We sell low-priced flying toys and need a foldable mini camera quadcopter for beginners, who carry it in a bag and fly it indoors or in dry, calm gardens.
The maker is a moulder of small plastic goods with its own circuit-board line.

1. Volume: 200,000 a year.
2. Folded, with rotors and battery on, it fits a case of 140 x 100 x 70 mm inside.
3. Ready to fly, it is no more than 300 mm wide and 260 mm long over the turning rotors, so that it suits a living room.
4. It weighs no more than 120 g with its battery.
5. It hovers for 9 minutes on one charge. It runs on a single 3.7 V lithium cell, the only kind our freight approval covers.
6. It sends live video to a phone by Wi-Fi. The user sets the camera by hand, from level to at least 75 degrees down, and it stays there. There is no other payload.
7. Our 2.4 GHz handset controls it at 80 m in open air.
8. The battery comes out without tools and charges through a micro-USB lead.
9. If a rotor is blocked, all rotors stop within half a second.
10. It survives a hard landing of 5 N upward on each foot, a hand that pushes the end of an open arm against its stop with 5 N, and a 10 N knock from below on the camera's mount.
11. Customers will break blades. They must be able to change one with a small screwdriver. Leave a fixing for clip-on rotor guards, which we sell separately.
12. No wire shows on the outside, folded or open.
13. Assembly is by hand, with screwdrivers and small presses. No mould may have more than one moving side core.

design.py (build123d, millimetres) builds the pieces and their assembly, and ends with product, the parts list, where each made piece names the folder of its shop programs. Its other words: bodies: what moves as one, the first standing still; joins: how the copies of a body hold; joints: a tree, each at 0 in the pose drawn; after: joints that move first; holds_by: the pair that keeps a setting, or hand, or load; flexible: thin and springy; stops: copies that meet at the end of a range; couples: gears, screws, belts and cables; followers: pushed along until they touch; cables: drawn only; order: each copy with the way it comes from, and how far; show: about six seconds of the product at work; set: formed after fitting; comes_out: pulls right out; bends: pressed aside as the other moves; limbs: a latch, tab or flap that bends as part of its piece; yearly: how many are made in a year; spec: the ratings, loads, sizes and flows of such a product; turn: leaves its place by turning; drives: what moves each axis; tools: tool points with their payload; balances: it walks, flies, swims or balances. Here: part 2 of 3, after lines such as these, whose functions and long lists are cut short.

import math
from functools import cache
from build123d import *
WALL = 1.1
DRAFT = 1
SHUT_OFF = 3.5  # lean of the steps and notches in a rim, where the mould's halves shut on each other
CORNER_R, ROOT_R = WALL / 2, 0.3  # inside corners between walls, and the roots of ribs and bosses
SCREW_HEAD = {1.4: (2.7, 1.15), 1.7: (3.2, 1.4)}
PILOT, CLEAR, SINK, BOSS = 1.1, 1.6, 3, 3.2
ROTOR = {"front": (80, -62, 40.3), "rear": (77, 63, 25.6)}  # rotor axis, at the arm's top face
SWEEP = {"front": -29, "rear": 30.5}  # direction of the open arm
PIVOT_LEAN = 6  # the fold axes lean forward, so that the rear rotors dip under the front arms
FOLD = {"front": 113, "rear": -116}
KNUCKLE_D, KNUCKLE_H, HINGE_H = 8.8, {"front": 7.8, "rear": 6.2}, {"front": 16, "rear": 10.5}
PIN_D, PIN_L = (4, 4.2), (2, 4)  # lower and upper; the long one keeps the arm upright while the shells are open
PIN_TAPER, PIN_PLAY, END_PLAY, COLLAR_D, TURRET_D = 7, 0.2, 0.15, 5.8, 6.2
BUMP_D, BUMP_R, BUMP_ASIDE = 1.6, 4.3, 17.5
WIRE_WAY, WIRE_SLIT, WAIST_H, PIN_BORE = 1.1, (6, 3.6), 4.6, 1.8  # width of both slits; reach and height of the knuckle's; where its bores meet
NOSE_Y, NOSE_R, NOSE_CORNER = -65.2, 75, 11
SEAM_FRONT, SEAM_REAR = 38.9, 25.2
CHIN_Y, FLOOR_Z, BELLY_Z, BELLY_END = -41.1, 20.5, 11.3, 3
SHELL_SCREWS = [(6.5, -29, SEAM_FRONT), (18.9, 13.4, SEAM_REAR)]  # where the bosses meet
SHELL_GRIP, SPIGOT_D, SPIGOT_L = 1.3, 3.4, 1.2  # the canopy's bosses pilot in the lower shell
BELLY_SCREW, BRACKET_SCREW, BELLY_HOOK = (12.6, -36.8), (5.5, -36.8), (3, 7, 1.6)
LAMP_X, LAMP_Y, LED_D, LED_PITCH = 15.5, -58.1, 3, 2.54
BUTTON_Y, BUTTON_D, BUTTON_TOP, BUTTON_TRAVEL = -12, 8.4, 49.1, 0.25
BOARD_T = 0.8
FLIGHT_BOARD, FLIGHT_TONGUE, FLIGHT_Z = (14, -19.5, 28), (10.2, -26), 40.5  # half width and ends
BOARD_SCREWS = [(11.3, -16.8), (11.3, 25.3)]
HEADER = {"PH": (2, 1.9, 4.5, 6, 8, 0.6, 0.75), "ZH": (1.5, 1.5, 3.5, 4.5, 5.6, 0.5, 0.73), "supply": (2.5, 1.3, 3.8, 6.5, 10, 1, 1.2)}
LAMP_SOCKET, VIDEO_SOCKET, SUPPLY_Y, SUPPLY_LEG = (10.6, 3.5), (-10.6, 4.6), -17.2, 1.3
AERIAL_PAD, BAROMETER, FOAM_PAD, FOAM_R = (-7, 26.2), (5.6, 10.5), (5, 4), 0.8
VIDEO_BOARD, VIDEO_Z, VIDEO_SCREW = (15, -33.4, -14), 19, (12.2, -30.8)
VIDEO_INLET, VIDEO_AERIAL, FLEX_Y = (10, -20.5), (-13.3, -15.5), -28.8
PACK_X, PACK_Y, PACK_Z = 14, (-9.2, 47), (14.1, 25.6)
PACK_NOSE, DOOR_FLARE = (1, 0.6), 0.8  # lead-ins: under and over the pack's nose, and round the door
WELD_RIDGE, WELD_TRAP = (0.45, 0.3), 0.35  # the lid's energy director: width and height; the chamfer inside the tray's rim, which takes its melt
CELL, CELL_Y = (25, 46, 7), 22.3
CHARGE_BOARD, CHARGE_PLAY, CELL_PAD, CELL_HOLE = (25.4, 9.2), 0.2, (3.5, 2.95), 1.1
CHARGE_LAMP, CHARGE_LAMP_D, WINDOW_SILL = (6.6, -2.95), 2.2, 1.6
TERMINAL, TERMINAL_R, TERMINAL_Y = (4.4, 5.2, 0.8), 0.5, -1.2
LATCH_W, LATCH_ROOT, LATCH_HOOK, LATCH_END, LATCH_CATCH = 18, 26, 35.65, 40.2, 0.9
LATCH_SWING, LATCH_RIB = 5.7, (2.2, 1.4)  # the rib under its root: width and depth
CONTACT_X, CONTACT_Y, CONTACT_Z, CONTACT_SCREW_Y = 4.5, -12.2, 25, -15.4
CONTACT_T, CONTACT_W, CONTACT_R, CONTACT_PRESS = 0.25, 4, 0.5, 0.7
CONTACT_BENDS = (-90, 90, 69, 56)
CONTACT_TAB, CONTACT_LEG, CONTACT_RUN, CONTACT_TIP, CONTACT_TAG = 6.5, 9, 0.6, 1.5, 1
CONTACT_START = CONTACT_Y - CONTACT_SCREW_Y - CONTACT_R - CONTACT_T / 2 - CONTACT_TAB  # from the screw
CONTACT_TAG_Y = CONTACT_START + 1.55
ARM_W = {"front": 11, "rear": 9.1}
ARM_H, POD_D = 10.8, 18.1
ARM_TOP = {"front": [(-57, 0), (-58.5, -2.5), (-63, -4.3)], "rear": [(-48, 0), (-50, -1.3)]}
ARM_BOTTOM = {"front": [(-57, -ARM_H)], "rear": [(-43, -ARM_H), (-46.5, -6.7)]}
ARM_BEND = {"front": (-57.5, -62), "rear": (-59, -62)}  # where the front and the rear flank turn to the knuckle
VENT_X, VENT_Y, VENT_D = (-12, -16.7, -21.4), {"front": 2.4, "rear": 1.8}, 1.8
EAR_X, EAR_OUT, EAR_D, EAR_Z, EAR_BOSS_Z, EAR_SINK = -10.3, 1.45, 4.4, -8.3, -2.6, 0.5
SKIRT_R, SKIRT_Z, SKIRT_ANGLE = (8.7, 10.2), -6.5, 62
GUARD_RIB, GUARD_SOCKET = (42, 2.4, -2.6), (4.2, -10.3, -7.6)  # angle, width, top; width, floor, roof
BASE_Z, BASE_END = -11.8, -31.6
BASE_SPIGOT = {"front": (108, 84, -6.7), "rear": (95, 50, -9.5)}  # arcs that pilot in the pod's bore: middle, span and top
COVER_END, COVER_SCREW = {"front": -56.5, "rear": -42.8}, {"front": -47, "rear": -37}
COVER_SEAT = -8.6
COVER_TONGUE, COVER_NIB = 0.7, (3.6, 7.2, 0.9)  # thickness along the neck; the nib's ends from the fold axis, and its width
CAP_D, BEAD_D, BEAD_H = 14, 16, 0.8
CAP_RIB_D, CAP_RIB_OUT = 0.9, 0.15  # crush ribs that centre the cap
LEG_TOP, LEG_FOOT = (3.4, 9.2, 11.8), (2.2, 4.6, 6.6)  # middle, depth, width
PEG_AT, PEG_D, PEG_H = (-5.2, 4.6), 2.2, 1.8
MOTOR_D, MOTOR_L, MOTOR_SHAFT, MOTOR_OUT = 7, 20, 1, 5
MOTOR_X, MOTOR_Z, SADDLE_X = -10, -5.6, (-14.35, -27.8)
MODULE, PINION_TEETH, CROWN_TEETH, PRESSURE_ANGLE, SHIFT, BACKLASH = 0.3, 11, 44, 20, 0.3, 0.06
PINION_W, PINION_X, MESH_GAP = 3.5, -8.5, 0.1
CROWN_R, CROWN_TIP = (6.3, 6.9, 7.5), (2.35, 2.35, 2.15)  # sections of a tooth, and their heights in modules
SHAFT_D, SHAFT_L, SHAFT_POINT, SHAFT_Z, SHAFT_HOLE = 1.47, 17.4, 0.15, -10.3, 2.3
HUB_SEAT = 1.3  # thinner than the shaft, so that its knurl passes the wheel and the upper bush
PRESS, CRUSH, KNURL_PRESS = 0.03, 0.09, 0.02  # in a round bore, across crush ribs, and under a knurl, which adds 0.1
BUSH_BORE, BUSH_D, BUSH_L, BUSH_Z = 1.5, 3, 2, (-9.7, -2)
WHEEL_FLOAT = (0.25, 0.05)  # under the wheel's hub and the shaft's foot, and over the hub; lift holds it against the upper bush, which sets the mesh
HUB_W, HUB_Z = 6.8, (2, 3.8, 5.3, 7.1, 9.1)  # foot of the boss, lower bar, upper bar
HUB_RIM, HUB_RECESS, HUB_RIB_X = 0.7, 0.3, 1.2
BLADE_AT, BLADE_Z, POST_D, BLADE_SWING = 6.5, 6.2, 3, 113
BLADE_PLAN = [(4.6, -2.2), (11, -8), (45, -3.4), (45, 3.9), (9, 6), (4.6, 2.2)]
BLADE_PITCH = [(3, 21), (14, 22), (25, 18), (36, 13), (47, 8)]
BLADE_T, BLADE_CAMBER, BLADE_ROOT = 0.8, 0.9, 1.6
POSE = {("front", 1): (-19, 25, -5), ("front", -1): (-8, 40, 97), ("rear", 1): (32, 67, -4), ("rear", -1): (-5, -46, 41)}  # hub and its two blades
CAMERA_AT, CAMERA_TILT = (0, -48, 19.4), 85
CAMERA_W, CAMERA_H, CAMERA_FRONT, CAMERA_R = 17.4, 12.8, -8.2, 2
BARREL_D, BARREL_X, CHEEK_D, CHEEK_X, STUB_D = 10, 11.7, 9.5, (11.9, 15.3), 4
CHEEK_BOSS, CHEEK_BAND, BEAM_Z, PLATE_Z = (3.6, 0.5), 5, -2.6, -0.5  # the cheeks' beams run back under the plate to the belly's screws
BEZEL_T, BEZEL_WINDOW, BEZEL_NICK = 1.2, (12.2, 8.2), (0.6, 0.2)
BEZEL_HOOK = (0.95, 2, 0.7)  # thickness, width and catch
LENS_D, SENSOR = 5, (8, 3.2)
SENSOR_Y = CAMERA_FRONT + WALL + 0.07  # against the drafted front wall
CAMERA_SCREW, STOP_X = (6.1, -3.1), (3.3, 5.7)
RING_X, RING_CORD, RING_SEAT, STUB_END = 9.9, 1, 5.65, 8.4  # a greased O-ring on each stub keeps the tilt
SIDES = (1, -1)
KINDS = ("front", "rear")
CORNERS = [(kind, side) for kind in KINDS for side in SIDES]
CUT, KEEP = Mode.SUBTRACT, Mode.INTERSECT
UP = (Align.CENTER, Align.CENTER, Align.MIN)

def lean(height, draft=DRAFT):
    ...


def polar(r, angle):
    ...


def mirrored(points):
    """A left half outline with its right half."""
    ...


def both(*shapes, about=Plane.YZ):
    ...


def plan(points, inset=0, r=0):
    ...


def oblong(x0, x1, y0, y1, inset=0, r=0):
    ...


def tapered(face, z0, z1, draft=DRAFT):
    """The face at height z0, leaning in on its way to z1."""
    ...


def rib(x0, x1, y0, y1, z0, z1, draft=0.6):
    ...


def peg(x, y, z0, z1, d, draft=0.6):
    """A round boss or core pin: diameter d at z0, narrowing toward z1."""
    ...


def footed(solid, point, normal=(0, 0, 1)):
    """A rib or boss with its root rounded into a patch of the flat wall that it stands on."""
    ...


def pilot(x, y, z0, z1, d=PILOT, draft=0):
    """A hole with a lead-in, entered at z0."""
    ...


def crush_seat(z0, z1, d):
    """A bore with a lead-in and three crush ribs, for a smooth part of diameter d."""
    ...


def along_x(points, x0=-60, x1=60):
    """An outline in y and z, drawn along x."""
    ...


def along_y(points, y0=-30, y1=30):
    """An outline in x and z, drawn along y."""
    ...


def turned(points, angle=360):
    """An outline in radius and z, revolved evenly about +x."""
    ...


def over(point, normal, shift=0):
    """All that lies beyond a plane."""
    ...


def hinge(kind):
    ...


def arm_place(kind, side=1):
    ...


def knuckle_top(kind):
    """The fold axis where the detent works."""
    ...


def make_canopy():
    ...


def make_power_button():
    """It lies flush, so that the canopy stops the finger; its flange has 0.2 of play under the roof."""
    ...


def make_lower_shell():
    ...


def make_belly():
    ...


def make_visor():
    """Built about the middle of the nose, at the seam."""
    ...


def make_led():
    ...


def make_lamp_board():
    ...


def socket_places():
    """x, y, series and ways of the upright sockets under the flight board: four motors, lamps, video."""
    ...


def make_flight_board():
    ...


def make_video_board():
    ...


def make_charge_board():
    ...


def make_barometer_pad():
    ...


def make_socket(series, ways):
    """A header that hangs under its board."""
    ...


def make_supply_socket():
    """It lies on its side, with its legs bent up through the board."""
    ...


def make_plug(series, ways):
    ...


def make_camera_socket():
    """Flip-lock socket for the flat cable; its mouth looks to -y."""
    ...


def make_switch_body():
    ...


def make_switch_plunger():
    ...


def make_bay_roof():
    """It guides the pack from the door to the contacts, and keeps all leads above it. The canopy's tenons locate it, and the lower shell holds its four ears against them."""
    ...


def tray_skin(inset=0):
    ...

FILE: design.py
def contact_window():
    """It bares the terminals, and makes room for the solder joints of the cell's leads."""
    return rib(-8, 8, PACK_Y[0] - 1, PACK_Y[0] + 2, PACK_Z[1], PACK_Z[0] + WINDOW_SILL, SHUT_OFF)


def seam(*rings):
    """A slice of the pack under its lid, through rings that lie so far inside its skin and so deep."""
    return Solid.make_loft([Pos(0, 0, PACK_Z[1] - WALL - deep) * oblong(-PACK_X, PACK_X, *PACK_Y, inset, 1.5 - inset).outer_wire() for inset, deep in rings], ruled=True)


def make_battery_tray():
    floor, y = PACK_Z[0] + 1, PACK_Y[0] + WALL + CHARGE_PLAY + BOARD_T
    with BuildPart() as tray:
        add(tray_skin())
        add([tray_skin(WALL), contact_window(), seam((WALL - WELD_TRAP, 0), (WALL + 0.05, WELD_TRAP + 0.05))], mode=CUT)
        add(both(rib(CHARGE_BOARD[0] / 2 - 0.9, PACK_X - 0.5, y + 0.08, y + 1.2, floor, PACK_Z[1] - 2.4)))  # holds the charge board
    return tray.part


def lid_windows():
    """The cut round the latch's tongue, the way to the charging socket, and the hole over the charge lamp."""
    w, y, z0, z1 = LATCH_W / 2, PACK_Y[0] + WALL + CHARGE_PLAY + BOARD_T, PACK_Z[1] - 3, PACK_Z[1] + 3
    gap = [(w, LATCH_ROOT), (w + 1, LATCH_ROOT), (w + 1, LATCH_END + 1), (-w - 1, LATCH_END + 1), (-w - 1, LATCH_ROOT), (-w, LATCH_ROOT), (-w, LATCH_END), (w, LATCH_END)]
    return [tapered(plan(gap, r=0.45), z0, z1, 0), tapered(oblong(-4.4, 4.4, y - 0.5, y + 3.3, r=0.8), z0, z1, 0),  # micro USB B
            peg(CHARGE_LAMP[0], y + 0.8, z0, z1, CHARGE_LAMP_D, 0)]


def battery_lid(weld):
    """The latch's thumb pad goes down until the thumb lands on the lid, and stays clear of the cell."""
    z, top, w, x = PACK_Z[1] - WALL, PACK_Z[1], LATCH_W / 2 - 0.5, PACK_X - WALL - 0.05
    with BuildPart() as lid:
        add(tapered(oblong(-PACK_X, PACK_X, *PACK_Y, r=1.5), z, top))
        add(over((0, PACK_Y[0] + 2 * PACK_NOSE[1], top), (0, -1, 2)), mode=CUT)
        add(both(rib(x - WALL, x, PACK_Y[0] + 5, PACK_Y[1] - 2, z + 0.2, z - 0.9)))
        add(rib(0.1 - x, x - 0.1, LATCH_ROOT - LATCH_RIB[0] - 0.05, LATCH_ROOT - 0.05, z + 0.2, z - LATCH_RIB[1]))
        add(weld - contact_window())
        add(lid_windows(), mode=CUT)
        add(along_x([(LATCH_HOOK - 2.4, top - 0.2), (LATCH_HOOK, top - 0.2), (LATCH_HOOK, top + LATCH_CATCH), (LATCH_HOOK - 0.4, top + LATCH_CATCH)], -w, w))
        add(along_x([(LATCH_END - 2, top - 0.2), (LATCH_END, top - 0.2), (LATCH_END - 0.1, top + 1.6), (LATCH_END - 1.4, top + 1.6)], -w, w))  # thumb pad
    return lid.part


def lid_as_moulded():
    """With the ridge that the ultrasonic weld melts."""
    (wide, high), middle = WELD_RIDGE, (WALL - WELD_TRAP) / 2
    return battery_lid(seam((middle - wide / 2, 0), (middle - 0.02, high)) - seam((middle + wide / 2, 0), (middle + 0.02, high)))


def make_battery_lid():
    """As welded: the ridge's melt fills the chamfer in the tray's rim."""
    return battery_lid(seam((WALL - WELD_TRAP, 0), (WALL + 0.02, WELD_TRAP + 0.02)) - seam((WALL + 0.04, 0), (WALL + 0.04, WELD_TRAP + 0.02)))


def make_cell():
    with BuildPart() as cell:
        Box(*CELL, align=UP)
        fillet(cell.edges().filter_by(Axis.Y), 2.2)
        fillet(cell.faces().sort_by(Axis.Y)[-1].edges(), 0.9)
    return cell.part


def make_pack_terminal():
    with BuildPart() as terminal:
        with BuildSketch():
            RectangleRounded(*TERMINAL[:2], TERMINAL_R)
        extrude(amount=TERMINAL[2])
    return terminal.part


def contact_flats():
    """Lengths of the contact's flats; the leaf is as long as brings its crest to the pack's terminal."""
    r, slope = CONTACT_R + CONTACT_T / 2, math.radians(CONTACT_BENDS[2])
    reach = PACK_Y[0] + WALL + CHARGE_PLAY - TERMINAL[2] + CONTACT_PRESS - CONTACT_Y - CONTACT_T / 2
    return CONTACT_TAB, CONTACT_LEG, CONTACT_RUN, (reach - 2 * r - CONTACT_RUN) / math.cos(slope), CONTACT_TIP


def make_battery_contact():
    """Built about its screw hole, on the tab's underside."""
    r = CONTACT_R + CONTACT_T / 2
    with BuildPart() as contact:
        with BuildLine(Plane.YZ) as path:
            last = Line((CONTACT_START, CONTACT_T / 2), (CONTACT_START + CONTACT_TAB, CONTACT_T / 2))
            for angle, flat in zip(CONTACT_BENDS, contact_flats()[1:]):
                bend = JernArc(last @ 1, last % 1, r, angle)
                last = PolarLine(bend @ 1, flat, direction=bend % 1)
        with BuildSketch(Plane((0, CONTACT_START, CONTACT_T / 2), x_dir=(1, 0, 0), z_dir=(0, 1, 0))):
            Rectangle(CONTACT_W, CONTACT_T)
        sweep(path=path.line)
        add([peg(0, 0, -1, 1, CLEAR, 0), peg(0, CONTACT_TAG_Y, -1, 1, CONTACT_TAG, 0)], mode=CUT)
    return contact.part


# ---------------------------------------------------------------- arms


def in_arm(kind, point):
    return (arm_place(kind).inverse() * Pos(point)).position


def arm_plan(kind, inset=0):
    half, k, r = ARM_W[kind] / 2 + lean(ARM_H), in_arm(kind, knuckle_top(kind)), KNUCKLE_D / 2 - 0.25
    flanks = []
    for side, x in zip((-1, 1), ARM_BEND[kind]):
        to = math.atan2(side * half - k.Y, x - k.X) + side * math.acos(r / math.hypot(x - k.X, side * half - k.Y))
        flanks.append([(-4, side * half), (x, side * half), (k.X + r * math.cos(to), k.Y + r * math.sin(to))])
    return plan(flanks[0] + flanks[1][::-1], inset)


def arm_side(kind, inset=0):
    top, bottom = ARM_TOP[kind], ARM_BOTTOM[kind]
    roof = [(x + inset, z - inset) for x, z in [(15, 0), *top, (-90, top[-1][1])]]
    return along_y(roof + ([(-90, -20), (15, -20)] if inset else [(-90, bottom[-1][1]), *bottom[::-1], (15, -ARM_H)]))


def bump_angles(kind):
    """The bumps that hold a left arm open and folded: each lies just past the finger, on its way to the stop."""
    aside = math.copysign(BUMP_ASIDE, FOLD[kind])
    return 180 - aside, 180 - FOLD[kind] + aside


@cache
def arm_skin(kind, inset=0):
    """A left arm as one solid; with an inset, the room in it."""
    k, foot, more = in_arm(kind, knuckle_top(kind)), -ARM_H - inset, inset - lean(inset)
    with BuildPart() as skin:
        add(tapered(arm_plan(kind, more), foot, 0))
        if inset:
            add(peg(k.X, k.Y, -20, 1, 2 * WIRE_SLIT[0], -0.6), mode=CUT)
        else:
            fillet([e for e in skin.faces().sort_by(Axis.Z)[-1].edges() if e.length > 30], 0.6)
            add(peg(k.X, k.Y, -ARM_H, 0, KNUCKLE_D, DRAFT))
            for angle in bump_angles(kind):
                x, y = polar(BUMP_R, angle - SWEEP[kind])
                add(peg(k.X + x, k.Y + y, -ARM_H, k.Z + lean(polar(BUMP_R, angle)[1], PIVOT_LEAN), BUMP_D))
        add(peg(0, 0, foot, 0, POD_D + 2 * lean(ARM_H) - 2 * more, DRAFT))
        add(arm_side(kind, inset), mode=KEEP)
    return skin.part


def arm_room(kind):
    """The neck, inboard of the wire cover, has walls twice as thick."""
    with BuildPart() as rooms:
        for room in (arm_skin(kind, WALL) & rib(COVER_END[kind] - 0.25, 20, -20, 20, -ARM_H - 2, 1), arm_skin(kind, 2 * WALL)):
            along_roof = [e for e in room.edges().filter_by(GeomType.LINE) if e.center().Z > -ARM_H and abs((e % 0).X) > 0.4]
            add(room.fillet(CORNER_R, along_roof))
    return rooms.part


def ear_y(kind):
    return ARM_W[kind] / 2 + EAR_OUT


def ear_notches(kind):
    return both(tapered(oblong(EAR_X - EAR_D / 2 - 0.1, EAR_X + EAR_D / 2 + 0.1, ear_y(kind) - 3.5, ear_y(kind) + 3, r=0.5), EAR_Z, -ARM_H - 1, -SHUT_OFF), about=Plane.XZ)


def skirt_sector(angle):
    """The pod's outer end under the skirt's top edge, so many degrees to each side; its ends lean."""
    return tapered(plan([(0, 0), polar(25, -angle), (30, 0), polar(25, angle)]), SKIRT_Z + 0.05, BASE_Z - 1, -SHUT_OFF)


def skirt_notch():
    return skirt_sector(SKIRT_ANGLE + 1)


def vents(kind):
    return [peg(x, side * VENT_Y[kind], 1, -WALL - 0.05, VENT_D, 0) for x in VENT_X for side in SIDES]


def knuckle_bores(kind):
    """The lower and the upper pin's bore, each with a lead-in; they meet in a waist that passes a crimped contact."""
    at, h, bores = arm_place(kind).inverse() * hinge(kind).location, HINGE_H[kind], []
    for d, face, way, deep in zip(PIN_D, (0, h), (1, -1), (WAIST_H, PIN_L[1] + 1.7)):
        mouth = d + PIN_PLAY + 2 * lean(0.5, PIN_TAPER)
        bores.append(at * (peg(0, 0, face - way * (0.5 + END_PLAY), face + way * deep, mouth, PIN_TAPER) + peg(0, 0, face - way * 0.1, face + way * 0.5, d + PIN_PLAY + 0.7, 45)))
    top, waist = ((at * Pos(0, 0, z)).position for z in (h - PIN_L[1] - 1, WAIST_H - 0.4))
    return bores[0], bores[1] + peg(top.X, top.Y, top.Z, waist.Z, 3)


def neck_place(kind):
    """On the fold axis at the roof of the knuckle's slit, with +x along the neck."""
    k = in_arm(kind, hinge(kind).from_local_coords((0, 0, WIRE_SLIT[1])))
    return Location(k, (0, 0, math.degrees(math.atan2(-k.Y, sum(ARM_BEND[kind]) / 2 - k.X))))


def wire_way(kind):
    """The slit lies on the neck's side of the lower bore, which lift and landing leave unloaded; its roof rises into the bore."""
    reach, half = WIRE_SLIT[0] + 0.6, WIRE_WAY / 2 + 0.05
    return neck_place(kind) * (along_y([(0.5, -6), (reach, -6), (reach, 0), (2.9, 0), (2, 0.25), (0.5, 1.2)], -1, 1) & rib(0, reach + 1, -half, half, -6, 2))


def motor_bed(d):
    return Plane((MOTOR_X, 0, MOTOR_Z), z_dir=(-1, 0, 0)).location * peg(0, 0, 0, MOTOR_L + 0.1, d, 0)


@cache
def make_arm(kind):
    """A left arm, built about its rotor axis."""
    half, (angle, wide, top) = ARM_W[kind] / 2 - 0.4, GUARD_RIB
    with BuildPart() as inside:  # motor saddles and stop, the cover's boss and rests
        add([rib(x - 0.6, x + 0.6, -half, half, -0.5, MOTOR_Z) for x in SADDLE_X])
        add(motor_bed(MOTOR_D - CRUSH), mode=CUT)
        add(rib(MOTOR_X - MOTOR_L - WALL - 0.1, MOTOR_X - MOTOR_L - 0.1, -half, half, -0.5, MOTOR_Z + 2.5))
        add(footed(peg(COVER_SCREW[kind], 0, -0.5, COVER_SEAT, BOSS + 0.1), (0, 0, -WALL), (0, 0, -1)))
        add(both(rib(BASE_END - 3.2, BASE_END - 2, half - 1.3, half, -0.5, WALL - ARM_H), about=Plane.XZ))
    with BuildPart() as arm:
        add(arm_skin(kind))
        add(turned([(CAP_D / 2, -0.2), (BEAD_D / 2, -0.2), (BEAD_D / 2 - 0.05, BEAD_H - 0.3), (BEAD_D / 2 - 0.35, BEAD_H), (CAP_D / 2, BEAD_H)]))
        add(both(Rot(0, 0, angle) * tapered(oblong(POD_D / 2 - 0.5, POD_D / 2 + 0.9, -wide / 2, wide / 2, r=0.4), SKIRT_Z - 0.5, top, 2), about=Plane.XZ))
        for side in SIDES:
            add([peg(EAR_X, side * ear_y(kind), EAR_Z, EAR_BOSS_Z, BOSS), rib(EAR_X - 1.2, EAR_X + 1.2, *sorted((side * half, side * ear_y(kind))), EAR_Z, EAR_BOSS_Z + 0.4)])
        add([arm_room(kind), skirt_notch(), *ear_notches(kind), *vents(kind), peg(0, 0, -2, 2, CAP_D, 0)], mode=CUT)
        add(inside.part)
        add([arm_place(kind).inverse() * hinge(kind).location * peg(0, 0, face, foot, TURRET_D, -PIN_TAPER) for face, foot in ((0, 1.6), (HINGE_H[kind], KNUCKLE_H[kind] - 1))])
        for hole in (*knuckle_bores(kind), wire_way(kind)):
            add(hole, mode=CUT)
        add([*pilot(COVER_SCREW[kind], 0, COVER_SEAT, -2), *both(*pilot(EAR_X, ear_y(kind), EAR_Z, EAR_BOSS_Z - 0.9), about=Plane.XZ)], mode=CUT)
    return arm.part


def make_front_arm_left():
    return make_arm("front")


def make_rear_arm_left():
    return make_arm("rear")


def make_right_arm(kind):
    with BuildPart() as arm:
        add(make_arm(kind))
        mirror(about=Plane.XZ, mode=Mode.REPLACE)
    return arm.part


def make_front_arm_right():
    return make_right_arm("front")


def make_rear_arm_right():
    return make_right_arm("rear")


def channel(kind):
    """Half the width of what closes the arm's channel."""
    return ARM_W[kind] / 2 + lean(ARM_H) - WALL - 0.1


def cover_tongue(kind):
    """It closes a left arm's neck up to the knuckle, and its nib the knuckle's slit under the leads."""
    k, neck, (near, far, wide) = in_arm(kind, knuckle_top(kind)), neck_place(kind), COVER_NIB
    under = [(COVER_END[kind] + 1, -ARM_H), *ARM_BOTTOM[kind], (-80, ARM_BOTTOM[kind][-1][1])]
    foot = under[-1][1] - neck.position.Z
    with BuildPart() as tongue:
        add(arm_skin(kind, 2 * WALL + 0.1))
        add(along_y(under + [(x + 0.45 * COVER_TONGUE, z + COVER_TONGUE) for x, z in reversed(under)]), mode=KEEP)
        add(peg(k.X, k.Y, -20, 1, 2 * WIRE_SLIT[0] + 0.3, -0.6), mode=CUT)
        add(neck * rib(near, far, -wide / 2, wide / 2, foot, foot + COVER_TONGUE))
    return tongue.part


def make_wire_cover(kind):
    x, half = COVER_SCREW[kind], channel(kind)
    with BuildPart() as cover:
        add(tapered(oblong(COVER_END[kind], BASE_END - 0.15, -half, half, r=0.5), -ARM_H, WALL - ARM_H))
        add(peg(x, 0, -ARM_H + 0.4, COVER_SEAT, SINK + 2))
        add(cover_tongue(kind))
        add([peg(x, 0, -ARM_H, COVER_SEAT - WALL, SINK), peg(x, 0, -ARM_H, 0, CLEAR, 0)], mode=CUT)
    return cover.part


def make_right_wire_cover(kind):
    with BuildPart() as cover:
        add(make_wire_cover(kind))
        mirror(about=Plane.XZ, mode=Mode.REPLACE)
    return cover.part


def make_front_wire_cover_left():
    return make_wire_cover("front")


def make_front_wire_cover_right():
    return make_right_wire_cover("front")


def make_rear_wire_cover_left():
    return make_wire_cover("rear")


def make_rear_wire_cover_right():
    return make_right_wire_cover("rear")


def leg(inset=0, top=BASE_Z, foot=-ROTOR["front"][2]):
    sections = []
    for z in (top, foot):
        f = (z - BASE_Z) / (-ROTOR["front"][2] - BASE_Z)
        x, deep, wide = (a + f * (b - a) for a, b in zip(LEG_TOP, LEG_FOOT))
        sections.append(Pos(x, 0, z) * oblong(-deep / 2, deep / 2, -wide / 2, wide / 2, inset, deep * 0.45 - inset).outer_wire())
    return Solid.make_loft(sections, ruled=True)


def guard_socket(reach=12):
    wide, floor, roof = GUARD_SOCKET
    return Plane((12, 0, (floor + roof) / 2), x_dir=(0, 1, 0), z_dir=(1, 0, 0)).location * tapered(oblong(-wide / 2, wide / 2, (floor - roof) / 2, (roof - floor) / 2, -lean(reach - 12), 0.4), reach - 12, -4.2)


def make_pod_base(kind):
    """Closes the pod and the motor's bed, and carries the lower bush. The floor under it backs the shaft when a hub is pressed on."""
    half, y, (r0, r1), seat = channel(kind), ear_y(kind), SKIRT_R, BUSH_D + 2
    with BuildPart() as saddles:
        add([rib(x - 0.6, x + 0.6, 0.2 - half, half - 0.2, -ARM_H + 0.4, MOTOR_Z - 2.7) for x in SADDLE_X])
        add(motor_bed(MOTOR_D), mode=CUT)
    with BuildPart() as base:
        add([peg(0, 0, BASE_Z, -ARM_H, POD_D + 0.45), rib(EAR_X - 1.6, -5, 0.3 - y, y - 0.3, BASE_Z, -ARM_H)])
        add([peg(EAR_X, side * y, BASE_Z, EAR_Z, EAR_D) for side in SIDES])
        add(turned([(r0 - 0.1, BASE_Z), (r1, BASE_Z), (r1 - 0.15, SKIRT_Z - 0.4), (r1 - 0.5, SKIRT_Z), (r0, SKIRT_Z)], 180) & skirt_sector(SKIRT_ANGLE))
        add([rib(BASE_END, EAR_X + 1, -half, half, -ARM_H, WALL - ARM_H, DRAFT), saddles.part])
        r, (middle, span, top) = POD_D / 2 + lean(ARM_H) - WALL - 0.08, BASE_SPIGOT[kind]
        spigot = [(r - 1.1, -ARM_H - 0.2), (r, -ARM_H - 0.2), (r - lean(top + ARM_H), top - 0.4), (r - 0.35, top), (r - 1.05, top)]
        add([Rot(0, 0, side * middle) * turned(spigot, span) for side in SIDES])
        add([peg(PEG_AT[0], side * PEG_AT[1], BASE_Z + 0.1, BASE_Z - PEG_H, PEG_D, 10) for side in SIDES])
        if kind == "front":
            add(leg())
            fillet(base.faces().sort_by(Axis.Z)[0].edges(), 0.9)
            add(leg_room(), mode=CUT)
            add(both(*leg_braces(), about=Plane.XZ))
            add(peg(LEG_FOOT[0], 0, -ROTOR[kind][2] - 1, -ROTOR[kind][2] + 8, 2.4), mode=CUT)
        add(peg(0, 0, BASE_Z + 0.3, BUSH_Z[0] + BUSH_L - 0.2, seat))
        add([*crush_seat(BUSH_Z[0] + BUSH_L - 0.2, BUSH_Z[0], BUSH_D), peg(0, 0, BUSH_Z[0] + 1, SHAFT_Z - WHEEL_FLOAT[0], SHAFT_HOLE, 0), guard_socket()], mode=CUT)
        add(both(peg(EAR_X, y, BASE_Z - 1, BASE_Z + EAR_SINK, SINK - 0.1, 0), peg(EAR_X, y, BASE_Z, 0, CLEAR, 0), about=Plane.XZ), mode=CUT)
    return base.part


def leg_braces():
    """They carry a knock on the foot from the spigot to the screws' ears."""
    y, floor = channel("front") - 0.05, -ARM_H - 0.3
    return [rib(EAR_X - 2, -6, y - 1, y, floor, BASE_SPIGOT["front"][2] - 0.2), rib(EAR_X - 1.4, EAR_X + 1.4, y - 0.5, ear_y("front"), floor, EAR_Z - 0.15)]


def leg_room(inset=1):
    """The leg is cored from above, round the column under the bush."""
    with BuildPart() as room:
        add(leg(inset, -ARM_H + 0.1, -ROTOR["front"][2] + 9 + inset))
        add(peg(0, 0, -ROTOR["front"][2], 0, BUSH_D + 0.9 + 2 * inset), mode=CUT)
    return room.part


def make_front_pod_base():
    return make_pod_base("front")


def make_rear_pod_base():
    return make_pod_base("rear")


def cap_slots():
    return [Rot(0, 0, angle) * turned([(4.1, -3), (5.2, -3), (5.2, 3), (4.1, 3)], 50) for angle in (0, 90, 180, 270)]


def make_pod_cap():
    """Goes in from below, so that its flange takes the lift. Its forked tail stops the motor and stands on the pod's base; a push on it goes through the wheel's hub to the lower bush."""
    x, half, fork = MOTOR_X + 0.05, channel("rear") - 0.1, PITCH_R + 0.6
    r, flange, seat = (CAP_D + CRUSH) / 2, POD_D / 2 - WALL - 0.15, BUSH_Z[1] + BUSH_L
    with BuildPart() as cap:
        add(turned([(SHAFT_HOLE / 2, seat), (SHAFT_HOLE / 2, seat + 1), (2.6, seat + 1), (2.7, 1.7), (3.5, 1.7), (3.7, 0.5), (r - 0.4, 0.5), (r, 0.1), (r, -WALL),
                    (flange, -WALL), (flange, -2 * WALL), (r - 1.1, -2 * WALL), (r - 1.2, -0.6), (BUSH_D / 2 + 1.2, -0.6), (BUSH_D / 2 + 1.1, BUSH_Z[1] + 0.15), (1.3, BUSH_Z[1] + 0.15), (1.3, seat)]))
        add([along_x(mirrored([(half - CORNER_R, -WALL), (half, -WALL - CORNER_R), (half, -2 * WALL)]), x, 1 - r), rib(x, x + 1.4, -half, half, -1.5 * WALL, WALL - ARM_H, 0.8)])
        add([peg(*polar((CAP_D - CAP_RIB_D) / 2 + CAP_RIB_OUT, angle), -WALL, 0, CAP_RIB_D, 6) for angle in range(30, 360, 60)])
        add(rib(x - 1, x + 2, -fork, fork, -ARM_H, MOTOR_Z + fork, 0.8), mode=CUT)
        add([*crush_seat(BUSH_Z[1] + 0.15, seat, BUSH_D), *cap_slots()], mode=CUT)
    return cap.part


# ---------------------------------------------------------------- drives


def make_motor_can():
    with BuildPart() as can:
        add(peg(0, 0, 0, -MOTOR_L, MOTOR_D, 0))
        fillet(can.edges().group_by(Axis.Z)[-1], 0.4)
        add(peg(0, 0, 0, 0.5, 2.5, 0))
        add([peg(0, 0, -MOTOR_L, 0.4 - MOTOR_L, MOTOR_D - 1, 0), peg(0, 0, 0.5, 2 - MOTOR_L, MOTOR_SHAFT + 0.06, 0)], mode=CUT)
    return can.part


def make_motor_shaft():
    with BuildPart() as shaft:
        add(peg(0, 0, MOTOR_OUT, 3 - MOTOR_L, MOTOR_SHAFT, 0))
        chamfer(shaft.edges().group_by(Axis.Z)[-1], 0.1)
    return shaft.part


PITCH_R = MODULE * PINION_TEETH / 2
BASE_R = PITCH_R * math.cos(math.radians(PRESSURE_ANGLE))
CROWN_ROOT = MOTOR_Z + PITCH_R + MODULE * (SHIFT + 1.25) + MESH_GAP
CROWN_BACK = CROWN_ROOT + 0.85


def half_tooth(r):
    """Half the angle that a pinion tooth takes at radius r."""
    involute = lambda a: math.tan(a) - a
    thick = MODULE * (math.pi / 2 + 2 * lean(SHIFT, PRESSURE_ANGLE))
    return math.degrees(thick / (2 * PITCH_R) + involute(math.radians(PRESSURE_ANGLE)) - involute(math.acos(min(BASE_R / r, 1))))


def make_pinion():
    root, tip, step = PITCH_R - MODULE * (1.35 - SHIFT), PITCH_R + MODULE * (1 + SHIFT), 360 / PINION_TEETH
    radii = [BASE_R + (tip - BASE_R) * f for f in (0, 0.15, 0.5, 1)]
    with BuildPart() as pinion:
        with BuildSketch():
            with BuildLine():
                for k in range(PINION_TEETH):
                    rise, fall = ([polar(r, k * step + way * half_tooth(r)) for r in radii] for way in (-1, 1))
                    Spline(*rise)
                    Line(rise[-1], fall[-1])
                    Spline(*fall)
                    Polyline(fall[0], polar(root, k * step + half_tooth(root)), polar(root, (k + 1) * step - half_tooth(root)), polar(BASE_R, (k + 1) * step - half_tooth(root)))
            make_face()
        extrude(amount=PINION_W)
        add(crush_seat(0, PINION_W, MOTOR_SHAFT), mode=CUT)
    return pinion.part


def crown_tooth():
    """At each radius the tooth is the rack that rolls on the pinion there."""
    sections = []
    for r, high in zip(CROWN_R, CROWN_TIP):
        rolling = r * PINION_TEETH / CROWN_TEETH
        slope = math.tan(math.acos(BASE_R / rolling))
        half = math.pi * r / CROWN_TEETH - rolling * math.radians(half_tooth(rolling)) - BACKLASH / 2
        tip, root = ((half + (z - MESH_GAP - MOTOR_Z - rolling) * slope, z) for z in (CROWN_ROOT - high * MODULE, CROWN_ROOT + 0.05))
        sections.append(Wire.make_polygon([(r, y, z) for y, z in mirrored([tip, (min(root[0], math.pi * r / CROWN_TEETH - 0.04), root[1])])]))
    return Solid.make_loft(sections, ruled=True)


def crown_holes():
    return [peg(*polar(4.1, angle), CROWN_BACK + 1, CROWN_ROOT - 1, 2.4, 0) for angle in range(30, 360, 60)]


def make_crown_wheel():
    foot, top = BUSH_Z[0] + BUSH_L + WHEEL_FLOAT[0], BUSH_Z[1] - WHEEL_FLOAT[1]
    with BuildPart() as wheel:
        add(turned([(0, foot), (1.55, foot), (1.65, CROWN_ROOT), (CROWN_R[-1] + 0.05, CROWN_ROOT), (CROWN_R[-1] + 0.05, CROWN_BACK), (1.4, CROWN_BACK), (1.4, top), (0, top)]))
        with PolarLocations(0, CROWN_TEETH, 180 / CROWN_TEETH):
            add(crown_tooth())
        add([*crown_holes(), *pilot(0, 0, foot, top, SHAFT_D - KNURL_PRESS)], mode=CUT)
    return wheel.part


def shaft_profile():
    """The hub goes on until its upper half stands on the shaft's end."""
    r, seat, step = SHAFT_D / 2, HUB_SEAT / 2, HUB_Z[0] - 0.3 - SHAFT_Z
    return [(0, 0), (r - SHAFT_POINT, 0), (r, SHAFT_POINT), (r, step), (seat, step + 0.2), (seat, SHAFT_L - SHAFT_POINT), (seat - SHAFT_POINT, SHAFT_L), (0, SHAFT_L)]


def make_rotor_shaft():
    with BuildPart() as shaft:
        with BuildSketch(Plane.XZ):
            Polygon(*shaft_profile(), align=None)
        revolve(axis=Axis.Z)
    return shaft.part


def make_bush():
    with BuildPart() as bush:
        Cylinder(BUSH_D / 2, BUSH_L, align=UP)
        Hole(BUSH_BORE / 2)
        chamfer(bush.edges().filter_by(GeomType.CIRCLE), 0.1)
    return bush.part


# ---------------------------------------------------------------- rotors


def hub_bar(z0, z1):
    return tapered(oblong(-BLADE_AT - HUB_W / 2, BLADE_AT + HUB_W / 2, -HUB_W / 2, HUB_W / 2, r=HUB_W / 2 - 0.3), z0, z1, 2)


def make_hub_lower():
    foot, under, deck, split_z, _ = HUB_Z
    with BuildPart() as hub:
        add([hub_bar(deck, under), peg(0, 0, under + 0.2, foot, 4.4, 2), peg(0, 0, deck - 0.2, split_z, 4.2, 2)])
        add([peg(side * BLADE_AT, 0, deck - 0.2, split_z, POST_D, 0) for side in SIDES])
        add(both(rib(HUB_RIB_X - 0.45, HUB_RIB_X + 0.45, 0.3 - HUB_W / 2, HUB_W / 2 - 0.3, deck - 0.2, split_z)))
        add([*pilot(0, 0, foot, split_z, HUB_SEAT - KNURL_PRESS), *both(*pilot(BLADE_AT, 0, split_z, under - 1))], mode=CUT)
    return hub.part


def hub_slots():
    return [tapered(oblong(-4.2, 4.2, y - 0.5, y + 0.5, r=0.45), HUB_Z[3] - 1, HUB_Z[4] + 1, 0) for y in (-1.8, 1.8)]


def make_hub_upper():
    split_z, top = HUB_Z[3:]
    with BuildPart() as recess:  # a ring stands round each of its three holes
        add(tapered(oblong(-BLADE_AT, BLADE_AT, HUB_RIM - HUB_W / 2, HUB_W / 2 - HUB_RIM, r=0.5), top + 0.1, top - HUB_RECESS, 3))
        add([peg(x, 0, top - 1, top + 1, d, 3) for x, d in ((-BLADE_AT, SINK + 1.4), (0, 2.9), (BLADE_AT, SINK + 1.4))], mode=CUT)
    with BuildPart() as hub:
        add(hub_bar(split_z, top))
        fillet(hub.faces().sort_by(Axis.Z)[-1].edges(), 0.4)
        add([recess.part, *hub_slots(), peg(0, 0, top, top - 0.4, 1.6, 3), *both(peg(BLADE_AT, 0, top, top - 1, SINK), peg(BLADE_AT, 0, top, 0, CLEAR, 0))], mode=CUT)
    return hub.part


def blade_sheet(low, high, half=10):
    """The blade's twisted, cambered sheet, between two heights over its middle surface."""
    sections = []
    for x, pitch in BLADE_PITCH:
        points = [(y, lean(y, pitch) - BLADE_CAMBER * (y / 7) ** 2) for y in (-half, 0, half)]
        under, upper = ([Vector(x, y, z + h) for y, z in points] for h in (low, high))
        sections.append(Wire([Edge.make_spline(under), Edge.make_line(under[-1], upper[-1]), Edge.make_spline(upper[::-1]), Edge.make_line(upper[0], under[0])]))
    return Solid.make_loft(sections)


@cache
def make_blade_anticlockwise():
    """Built about its pivot; +y is the leading edge."""
    with BuildPart() as blade:
        with BuildSketch(Plane.XY.offset(-8)) as outline:
            add(plan(BLADE_PLAN))
            fillet(outline.vertices().group_by(Axis.X)[-1], 1.2)
            fillet(outline.vertices().filter_by_position(Axis.X, 8, 12), 5)
        extrude(amount=16)
        add(blade_sheet(-BLADE_T / 2, BLADE_T / 2), mode=KEEP)
        with BuildSketch():
            Circle(HUB_W / 2 - 0.3)
            with Locations((BLADE_AT / 2, 0)):
                Rectangle(BLADE_AT, 3.6)
        extrude(amount=BLADE_ROOT / 2, both=True)
        with Locations((BLADE_AT + 0.1, 0)):
            Cylinder(2.6, 2.4)  # the spoon that stiffens the root and stops the swing
        Hole(POST_D / 2 + 0.1)
    return blade.part


def make_blade_clockwise():
    with BuildPart() as blade:
        add(make_blade_anticlockwise())
        mirror(about=Plane.XZ, mode=Mode.REPLACE)
    return blade.part


# ---------------------------------------------------------------- camera


def about_tilt(points):
    """An outline in radius and x, revolved about the tilt axis."""
    return Rot(0, 90, 0) * turned(points)

@cache
def camera_skin(inset=0):
    """The housing's upper half as one solid; with an inset, the room in it."""
    x, r = CAMERA_W / 2 - inset, CAMERA_H / 2 - inset
    with BuildPart() as skin:
        with BuildSketch(Plane.YZ):
            Circle(r)
            with Locations((CAMERA_FRONT + inset, 0)):
                Rectangle(-CAMERA_FRONT - inset, 2 * r, align=(Align.MIN, Align.CENTER))
        extrude(amount=x + 1, both=True)
        add(tapered(oblong(-x, x, CAMERA_FRONT + inset, 9), 0, 8), mode=KEEP)
        fillet([e for e in skin.edges() if abs(e.center().X) > x - 1 and e.center().Z > 1 and e.center().Y > CAMERA_FRONT + 2], CAMERA_R - inset)
        add(about_tilt([(0, BARREL_X - inset), (BARREL_D / 2 - 0.5 - inset, BARREL_X - inset), (BARREL_D / 2 - inset, BARREL_X - 0.6 - inset), (BARREL_D / 2 - inset, inset + 0.6 - BARREL_X),
                        (BARREL_D / 2 - 0.5 - inset, inset - BARREL_X), (0, inset - BARREL_X)]).intersect(tapered(oblong(inset - BARREL_X, BARREL_X - inset, -9, 9), 0, 8)))
    return skin.part


def camera_holes():
    """They lie in the split: lens, tilt bores with the rings' grooves, and slots for the bezel's hooks."""
    front = Plane((0, CAMERA_FRONT - 1, 0), x_dir=(1, 0, 0), z_dir=(0, 1, 0)).location
    x, (thick, wide, _) = BEZEL_WINDOW[0] / 2, BEZEL_HOOK
    slot = rib(x - 0.05, x + thick + 0.05, -wide / 2 - 0.05, wide / 2 + 0.05, 0, 2.1, 0)
    r, seat = (STUB_D + PIN_PLAY) / 2, RING_SEAT / 2
    bore = about_tilt([(0, STUB_END - 1.3), (r, STUB_END - 1.3), (r, RING_X - 0.75), (seat, RING_X - 0.6), (seat, RING_X + 0.6), (r, RING_X + 0.75), (r, BARREL_X + 1), (0, BARREL_X + 1)])
    return [front * peg(0, 0, 0, 2.2, LENS_D + 0.2, 0), *both(front * slot, bore)]


def camera_half(boss):
    x, y = CAMERA_SCREW
    back, wide = SENSOR_Y + SENSOR[1] + 0.1, SENSOR[0] / 2 + 0.1
    with BuildPart() as half:
        add(camera_skin())
        add(camera_skin(WALL), mode=CUT)
        top = CAMERA_H / 2 - 0.6
        add(both(Rot(0, 90, 0) * peg(0, 0, 0, BARREL_X - 0.8, BARREL_D - 1.4, 0) & rib(CAMERA_W / 2 - WALL + 0.05, BARREL_X, -6, 6, top, 0)))  # bearing blocks
        add(both(peg(x, y, top, 0, boss) & camera_skin(WALL / 4), rib(x, CAMERA_W / 2 - 0.7, y - 0.8, y + 0.8, top - 0.6, 0)))
        add([rib(-0.6, 0.6, CAMERA_FRONT + 0.5, back + 1, top, SENSOR[0] / 2 + 0.05), rib(-2, 2, back - 0.05, back + 1.2, top, SENSOR[0] / 2 - 1.2)])  # the module's pocket
        add([*camera_holes(), rib(-wide, wide, SENSOR_Y + 1, back - 0.03, 0, wide - 0.05)], mode=CUT)
    return half.part


def make_camera_upper():
    with BuildPart() as upper:
        add(camera_half(BOSS + 0.1))
        add(both(*pilot(*CAMERA_SCREW, 0, 5.2)), mode=CUT)
    return upper.part


def flex_window():
    """The flat cable leaves here, and its front edge stops the tilt."""
    return rib(-STOP_X[1] - 0.7, STOP_X[1] + 0.7, lean(CAMERA_H / 2, 90 - CAMERA_TILT) - WALL - 0.15, 9, -CAMERA_H / 2 - 0.5, 0.5, SHUT_OFF)


def make_camera_lower():
    with BuildPart() as lower:
        add(camera_half(SINK + 2.2))
        mirror(about=Plane.XY, mode=Mode.REPLACE)
        add([flex_window(), *both(peg(*CAMERA_SCREW, -CAMERA_H / 2 - 1, -1.5, SINK + 0.05), peg(*CAMERA_SCREW, -2, 1, CLEAR, 0))], mode=CUT)
    return lower.part


def make_camera_bezel():
    """Built on its back face, looking along +z; its hooks are cored through the window."""
    x, (thick, wide, catch) = BEZEL_WINDOW[0] / 2, BEZEL_HOOK
    with BuildPart() as bezel:
        with BuildSketch():
            RectangleRounded(CAMERA_W, CAMERA_H, CAMERA_R)
            RectangleRounded(*BEZEL_WINDOW, 1.2, mode=CUT)
        extrude(amount=BEZEL_T)
        chamfer(bezel.faces().sort_by(Axis.Z)[-1].edges(), 0.3)
        add(rib(-CAMERA_W, CAMERA_W, -BEZEL_NICK[0] / 2, BEZEL_NICK[0] / 2, BEZEL_T, BEZEL_T - BEZEL_NICK[1], 20), mode=CUT)
        add(both(rib(x, x + thick, -wide / 2, wide / 2, 0, -WALL - thick, 0), rib(x - catch, x + thick, -wide / 2, wide / 2, -WALL - 0.05, -WALL - thick, 0)))
    return bezel.part


def make_camera_module():
    """Sensor and lens holder behind z = 0, the lens barrel before it."""
    with BuildPart() as module:
        Box(SENSOR[0], SENSOR[0], SENSOR[1], align=(Align.CENTER, Align.CENTER, Align.MAX))
        add(turned([(0, 0), (LENS_D / 2, 0), (LENS_D / 2, 1.6), (LENS_D / 2 - 0.3, 1.9), (1.7, 1.9), (0.9, 1.3), (0.7, 1.3), (0.4, 1.5), (0, 1.55)]))
    return module.part


def make_camera_bracket():
    """Two cheeks like gimbal motors, with stub pivots, on two beams and a plate."""
    (x0, x1), r, wall_y, screw_y = CHEEK_X, CHEEK_D / 2, CHIN_Y - CAMERA_AT[1], BELLY_SCREW[1] - CAMERA_AT[1]
    (boss, proud), band = CHEEK_BOSS, CHEEK_BAND / 2
    with BuildPart() as cheek:
        add(about_tilt([(0, STUB_END), (STUB_D / 2 - 0.3, STUB_END), (STUB_D / 2, STUB_END + 0.3), (STUB_D / 2, x0 - 0.1), (r - 0.4, x0 + 0.15), (r, x0 + 0.5), (r, x0 + 1.3), (r - 0.4, x0 + 1.5),
                        (r, x0 + 1.7), (r, x1 - 0.8), (r - 0.6, x1 - 0.3), (boss / 2, x1 - 0.15), (boss / 2 - 0.4, x1 + proud - 0.1), (0, x1 + proud)]))
        add(both(along_y([(x1 + 1, band), (x1 - 0.55, band), (x1 - 0.65, r + 1), (x1 + 1, r + 1)], -r, r), about=Plane.XY), mode=CUT)
    with BuildPart() as bracket:
        add(tapered(oblong(-x1, x1, wall_y - 0.3, screw_y + 3, r=0.8), 0, WALL))
        add(both(cheek.part, rib(x0 + 0.4, x1 - 0.7, r - 1.6, wall_y - 0.2, 0, 4.6)))
        add(both(rib(x0 + 0.4, x1 - 0.7, r - 1.6, screw_y + 2.7, 0, BEAM_Z), peg(BELLY_SCREW[0], screw_y, 0, BEAM_Z, SINK + 1.8)))
        add(rib(-x0 - 0.8, x0 + 0.8, wall_y + 1.4, screw_y + 2.7, 0, PLATE_Z))
        add(both(rib(*STOP_X, CAMERA_H / 2 - 1.3, wall_y + 0.8, 0, -WALL)))  # stop tongues
        add(both(*[peg(x, y - CAMERA_AT[1], BEAM_Z, 2, CLEAR, 0) for x, y in (BELLY_SCREW, BRACKET_SCREW)]), mode=CUT)
    return bracket.part


def make_friction_ring():
    with BuildPart() as ring:
        Torus((STUB_D + RING_CORD) / 2, RING_CORD / 2)
    return ring.part


def make_screw(d, length):
    head, high = SCREW_HEAD[d]
    with BuildPart() as screw:
        add(turned([(0, -length), (0.15, -length), (d / 2, 0.8 * d - length), (d / 2, 0), (head / 2, 0), (head / 2, 0.55 * high), (0.35 * head, high), (0, high)]))
        add([rib(-a, a, -b, b, high, 0.45 * high, 0) for a, b in ((0.28 * head, 0.15), (0.15, 0.28 * head))], mode=CUT)
    return screw.part


# ---------------------------------------------------------------- places

FLIP = Rot(180, 0, 0)
ARMS = [arm_place(*corner) for corner in CORNERS]
MOTORS = [arm * Location((MOTOR_X, 0, MOTOR_Z), (0, 90, 180)) for arm in ARMS]
HUBS = [Location(arm.position, (0, 0, POSE[corner][0])) for arm, corner in zip(ARMS, CORNERS)]
BLADES = [[hub * Rot(0, 0, 180 * end) * Location((BLADE_AT, 0, BLADE_Z), (0, 0, POSE[corner][1 + end])) for end in (0, 1)] for hub, corner in zip(HUBS, CORNERS)]
SPIN = (-1, 1, 1, -1)  # front left and rear right turn clockwise, and so do their motors, seen from the shaft
CAMERA = Pos(CAMERA_AT)
FORWARD = Rot(90, 0, 0)  # +z looks out of the nose
SWITCH = Pos(0, BUTTON_Y, FLIGHT_Z + BOARD_T)
SOCKETS = [Location((x, y, FLIGHT_Z), (0, 0, 180 if series == "PH" and x < 0 else 0)) for x, y, series, _ in socket_places()]  # the motors' keys look outward
SUPPLY = Plane((0, SUPPLY_Y - SUPPLY_LEG, FLIGHT_Z - HEADER["supply"][2] / 2), x_dir=(0, 0, -1), z_dir=(0, 1, 0)).location
VIDEO = Location((0, 0, VIDEO_Z), (0, 180, 0))
VIDEO_ENDS = [SOCKETS[5], VIDEO * Pos(VIDEO_INLET)]
CHARGER = Location((0, PACK_Y[0] + WALL + CHARGE_PLAY, sum(PACK_Z) / 2), (-90, 0, 0))

if __name__ == "__main__":
    (short, middle, long, longer, longest), stout, ring = [make_screw(1.4, length) for length in (4, 5, 6, 7, 8)], make_screw(1.7, 6), make_friction_ring()
    base = {kind: make_pod_base(kind) for kind in KINDS}
    cap, can, motor_shaft, pinion, crown = make_pod_cap(), make_motor_can(), make_motor_shaft(), make_pinion(), make_crown_wheel()
    shaft, bush, hub_lower, hub_upper, ccw, cw = make_rotor_shaft(), make_bush(), make_hub_lower(), make_hub_upper(), make_blade_anticlockwise(), make_blade_clockwise()
    led, contact, terminal, socket, plug = make_led(), make_battery_contact(), make_pack_terminal(), make_socket("PH", 2), make_plug("PH", 2)
    video_socket, video_plug = make_socket("ZH", 4), make_plug("ZH", 4)
    assembly = Compound(children=[
        Location() * make_lower_shell(),  # Lower shell-1
        Location() * make_canopy(),  # Canopy-1
        Location() * make_belly(),  # Belly-1
        Pos(0, BUTTON_Y, BUTTON_TOP) * make_power_button(),  # Power button-1
        Pos(0, NOSE_Y, SEAM_FRONT) * make_visor(),  # Visor-1
        Pos(0, LAMP_Y + BOARD_T, SEAM_FRONT) * FORWARD * make_lamp_board(),  # Lamp board-1
        *[Pos(side * LAMP_X, LAMP_Y, SEAM_FRONT) * FORWARD * led for side in SIDES],  # Nose lamp
        Pos(0, 0, FLIGHT_Z) * make_flight_board(),  # Flight board-1
        Pos(*BAROMETER, FLIGHT_Z + BOARD_T) * make_barometer_pad(),  # Barometer pad-1
        SWITCH * make_switch_body(),  # Power switch-1
        SWITCH * make_switch_plunger(),  # Switch plunger-1
        *[at * socket for at in SOCKETS[:4]],  # Socket
        *[at * plug for at in SOCKETS[:4]],  # Plug
        SOCKETS[4] * make_socket("ZH", 2),  # Lamp socket-1
        SOCKETS[4] * make_plug("ZH", 2),  # Lamp plug-1
        SUPPLY * make_supply_socket(),  # Supply socket-1
        SUPPLY * make_plug("supply", 2),  # Supply plug-1
        *[at * video_socket for at in VIDEO_ENDS],  # Video socket
        *[at * video_plug for at in VIDEO_ENDS],  # Video plug
        VIDEO * make_video_board(),  # Video board-1
        VIDEO * Pos(0, FLEX_Y, BOARD_T) * make_camera_socket(),  # Camera socket-1
        Location() * make_bay_roof(),  # Bay roof-1
        *[Pos(side * CONTACT_X, CONTACT_SCREW_Y, CONTACT_Z) * contact for side in SIDES],  # Battery contact
        Location() * make_battery_tray(),  # Battery tray-1
        Location() * make_battery_lid(),  # Battery lid-1
        Pos(0, CELL_Y, PACK_Z[0] + WALL) * make_cell(),  # Cell-1
        CHARGER * make_charge_board(),  # Charge board-1
        *[CHARGER * Pos(side * CONTACT_X, TERMINAL_Y, -TERMINAL[2]) * terminal for side in SIDES],  # Pack terminal
        CAMERA * make_camera_bracket(),  # Camera bracket-1
        *[CAMERA * Location((side * RING_X, 0, 0), (0, 90, 0)) * ring for side in SIDES],  # Friction ring
        CAMERA * make_camera_upper(),  # Camera upper-1
        CAMERA * make_camera_lower(),  # Camera lower-1
        CAMERA * Pos(0, CAMERA_FRONT, 0) * FORWARD * make_camera_bezel(),  # Camera bezel-1
        CAMERA * Pos(0, SENSOR_Y, 0) * FORWARD * make_camera_module(),  # Camera module-1
        ARMS[0] * make_front_arm_left(),  # Front arm left-1
        ARMS[1] * make_front_arm_right(),  # Front arm right-1
        ARMS[2] * make_rear_arm_left(),  # Rear arm left-1
        ARMS[3] * make_rear_arm_right(),  # Rear arm right-1
        ARMS[0] * make_front_wire_cover_left(),  # Front wire cover left-1
        ARMS[1] * make_front_wire_cover_right(),  # Front wire cover right-1
        ARMS[2] * make_rear_wire_cover_left(),  # Rear wire cover left-1
        ARMS[3] * make_rear_wire_cover_right(),  # Rear wire cover right-1
        *[arm * base["front"] for arm in ARMS[:2]],  # Front pod base
        *[arm * base["rear"] for arm in ARMS[2:]],  # Rear pod base
        *[arm * cap for arm in ARMS],  # Pod cap
        *[arm * Pos(0, 0, z) * bush for arm in ARMS for z in BUSH_Z],  # Bush
        *[at * can for at, way in zip(MOTORS, SPIN) if way < 0],  # Motor
        *[at * motor_shaft for at, way in zip(MOTORS, SPIN) if way < 0],  # Motor shaft
        *[at * can for at, way in zip(MOTORS, SPIN) if way > 0],  # Reverse motor
        *[at * motor_shaft for at, way in zip(MOTORS, SPIN) if way > 0],  # Reverse motor shaft
        *[at * Pos(0, 0, PINION_X - MOTOR_X) * pinion for at in MOTORS],  # Pinion
        *[arm * crown for arm in ARMS],  # Crown wheel
        *[arm * Pos(0, 0, SHAFT_Z) * shaft for arm in ARMS],  # Rotor shaft
        *[hub * hub_lower for hub in HUBS],  # Hub lower
        *[hub * hub_upper for hub in HUBS],  # Hub upper
        *[at * cw for pair, way in zip(BLADES, SPIN) for at in pair if way < 0],  # Blade clockwise
        *[at * ccw for pair, way in zip(BLADES, SPIN) for at in pair if way > 0],  # Blade anticlockwise
        *[hub * Pos(side * BLADE_AT, 0, HUB_Z[4] - 1) * short for hub in HUBS for side in SIDES],  # Blade screw
        *[arm * Pos(EAR_X, side * ear_y(kind), BASE_Z + EAR_SINK) * FLIP * longer for arm, (kind, _) in zip(ARMS, CORNERS) for side in SIDES],  # Pod screw
        *[arm * Pos(COVER_SCREW[kind], 0, COVER_SEAT - WALL) * FLIP * middle for arm, (kind, _) in zip(ARMS, CORNERS)],  # Cover screw
        *[Pos(side * x, y, FLIGHT_Z) * FLIP * middle for x, y in BOARD_SCREWS for side in SIDES],  # Board screw
        *[Pos(side * CONTACT_X, CONTACT_SCREW_Y, CONTACT_Z + CONTACT_T) * short for side in SIDES],  # Contact screw
        *[Pos(side * x, y, z - SPIGOT_L - SHELL_GRIP) * FLIP * stout for x, y, z in SHELL_SCREWS for side in SIDES],  # Shell screw
        *[Pos(side * BRACKET_SCREW[0], BRACKET_SCREW[1], CAMERA_AT[2] + PLATE_Z) * FLIP * middle for side in SIDES],  # Bracket screw
        *[Pos(side * BELLY_SCREW[0], BELLY_SCREW[1], CAMERA_AT[2] + BEAM_Z - WALL) * FLIP * longest for side in SIDES],  # Belly screw
        *[VIDEO * Pos(side * VIDEO_SCREW[0], VIDEO_SCREW[1], BOARD_T) * short for side in SIDES],  # Video screw
        *[CAMERA * Pos(side * CAMERA_SCREW[0], CAMERA_SCREW[1], -1.5) * FLIP * long for side in SIDES],  # Camera screw
    ])


# ---------------------------------------------------------------- product


def xyz(point):
    return [round(v, 3) for v in point]


def spot(place, *point):
    return xyz((place * Pos(*point)).position)


def copies(name, *numbers):
    return [f"{name}-{n}" for n in numbers]


def put(names, way=None, travel=20):
    return {"put": [names] if isinstance(names, str) else names, **({"from": list(way), "travel": travel} if way else {})}


def cable(d, colour, points):
    """Points are (body, place); the cable runs smoothly through them."""
    places = [Vector(at) for _, at in points]
    ways = [((places[k] - places[k - 1]).normalized() if k else Vector()) + ((places[k + 1] - places[k]).normalized() if k + 1 < len(places) else Vector()) for k in range(len(places))]
    return {"d": d, "finish": f"{colour} rubber", "through": [[body, xyz(at), xyz(way.normalized())] for (body, _), at, way in zip(points, places, ways)]}


def on_frame(*places):
    return [("frame", at) for at in places]


def made(name, material, finish):
    return {name: {"folder": name.lower().replace(" ", "_"), "material": material, "finish": finish}}


ABOVE, BELOW, AHEAD, BEHIND = (0, 0, 1), (0, 0, -1), (0, -1, 0), (0, 1, 0)
ORANGE, BLACK, GREY = "#ff7430 plastic", "#2b2b2d plastic", "#414144 plastic"
# A fast winding, 0.42 ohm, ordered in pairs; the leads are cut to length and crimped, and get their plug once they are threaded through the knuckle
MOTOR = {way: f"coreless motor 7 x 20, shaft 1, 3.7 V, 63000 rpm, {sense}" for way, sense in ((-1, "clockwise, red and blue leads"), (1, "anticlockwise, black and white leads"))}
TACT = "tactile switch 6 x 6 x 4.3, surface mount, 1.6 N"
PLUG_Z, KNOCK = {series: FLIGHT_Z - HEADER[series][4] for series in ("PH", "ZH")}, 5
LEAD_D, LEAD_R = 0.8, 2.9  # a motor lead, and the bend of the pair
# From each upper pin to the motor's plug
MOTOR_LEAD = {"front": [(17, -18.6, 41.4), (14.8, -18.5, 38.9), (12, -18, 36.6), (10.8, -16.8, 33.6)],
              "rear": [(18.4, 29.4, 30.8), (15.6, 31.2, 30.9), (12.3, 29.6, 30.8), (10.8, 25.5, 29.9)]}
# The slack that lets the lower shell lie beside the canopy while the plugs go in
SUPPLY_LOOP = [(2.4, -25, 29.6), (2.4, -30.5, 30.2), (5.6, -36, 31.6), (12.2, -40, 33.8), (15.4, -46, 36.4), (13, -51.4, 38), (7.2, -52, 38.8), (2.8, -46.4, 39.2), (1.4, -37, 38.8)]
LAMP_LOOP = [(0, -53.5, 39.6), (0, -47, 42.4), (0, -41, 40), (0, -38, 35), (0, -31, 33.6), (0, -20, 33.6), (0, -8, 34), (0.5, 4, 34.5), (2, 11, 33.5), (6, 13, 31.6), (9.8, 10, 30.8), (10.6, 6.6, 31.6)]
VIDEO_LOOP = [(-8.2, 6.2, 30.6, 0), (-4, 12, 29.2, 0), (1.5, 16, 28.6, 0), (6.4, 12.6, 28.4, 0.5), (7, 5, 28.4, 0.6), (4.6, -5, 28.8, 0.6)]  # and how far the four turn side by side
bodies, joins, joints, stops, couples, drives, limbs, followers, cables, groups = {}, [], [], [], [], [], [], [], [], []
SPREAD, FOLDED, STOWED = {}, {kind: {} for kind in KINDS}, {}
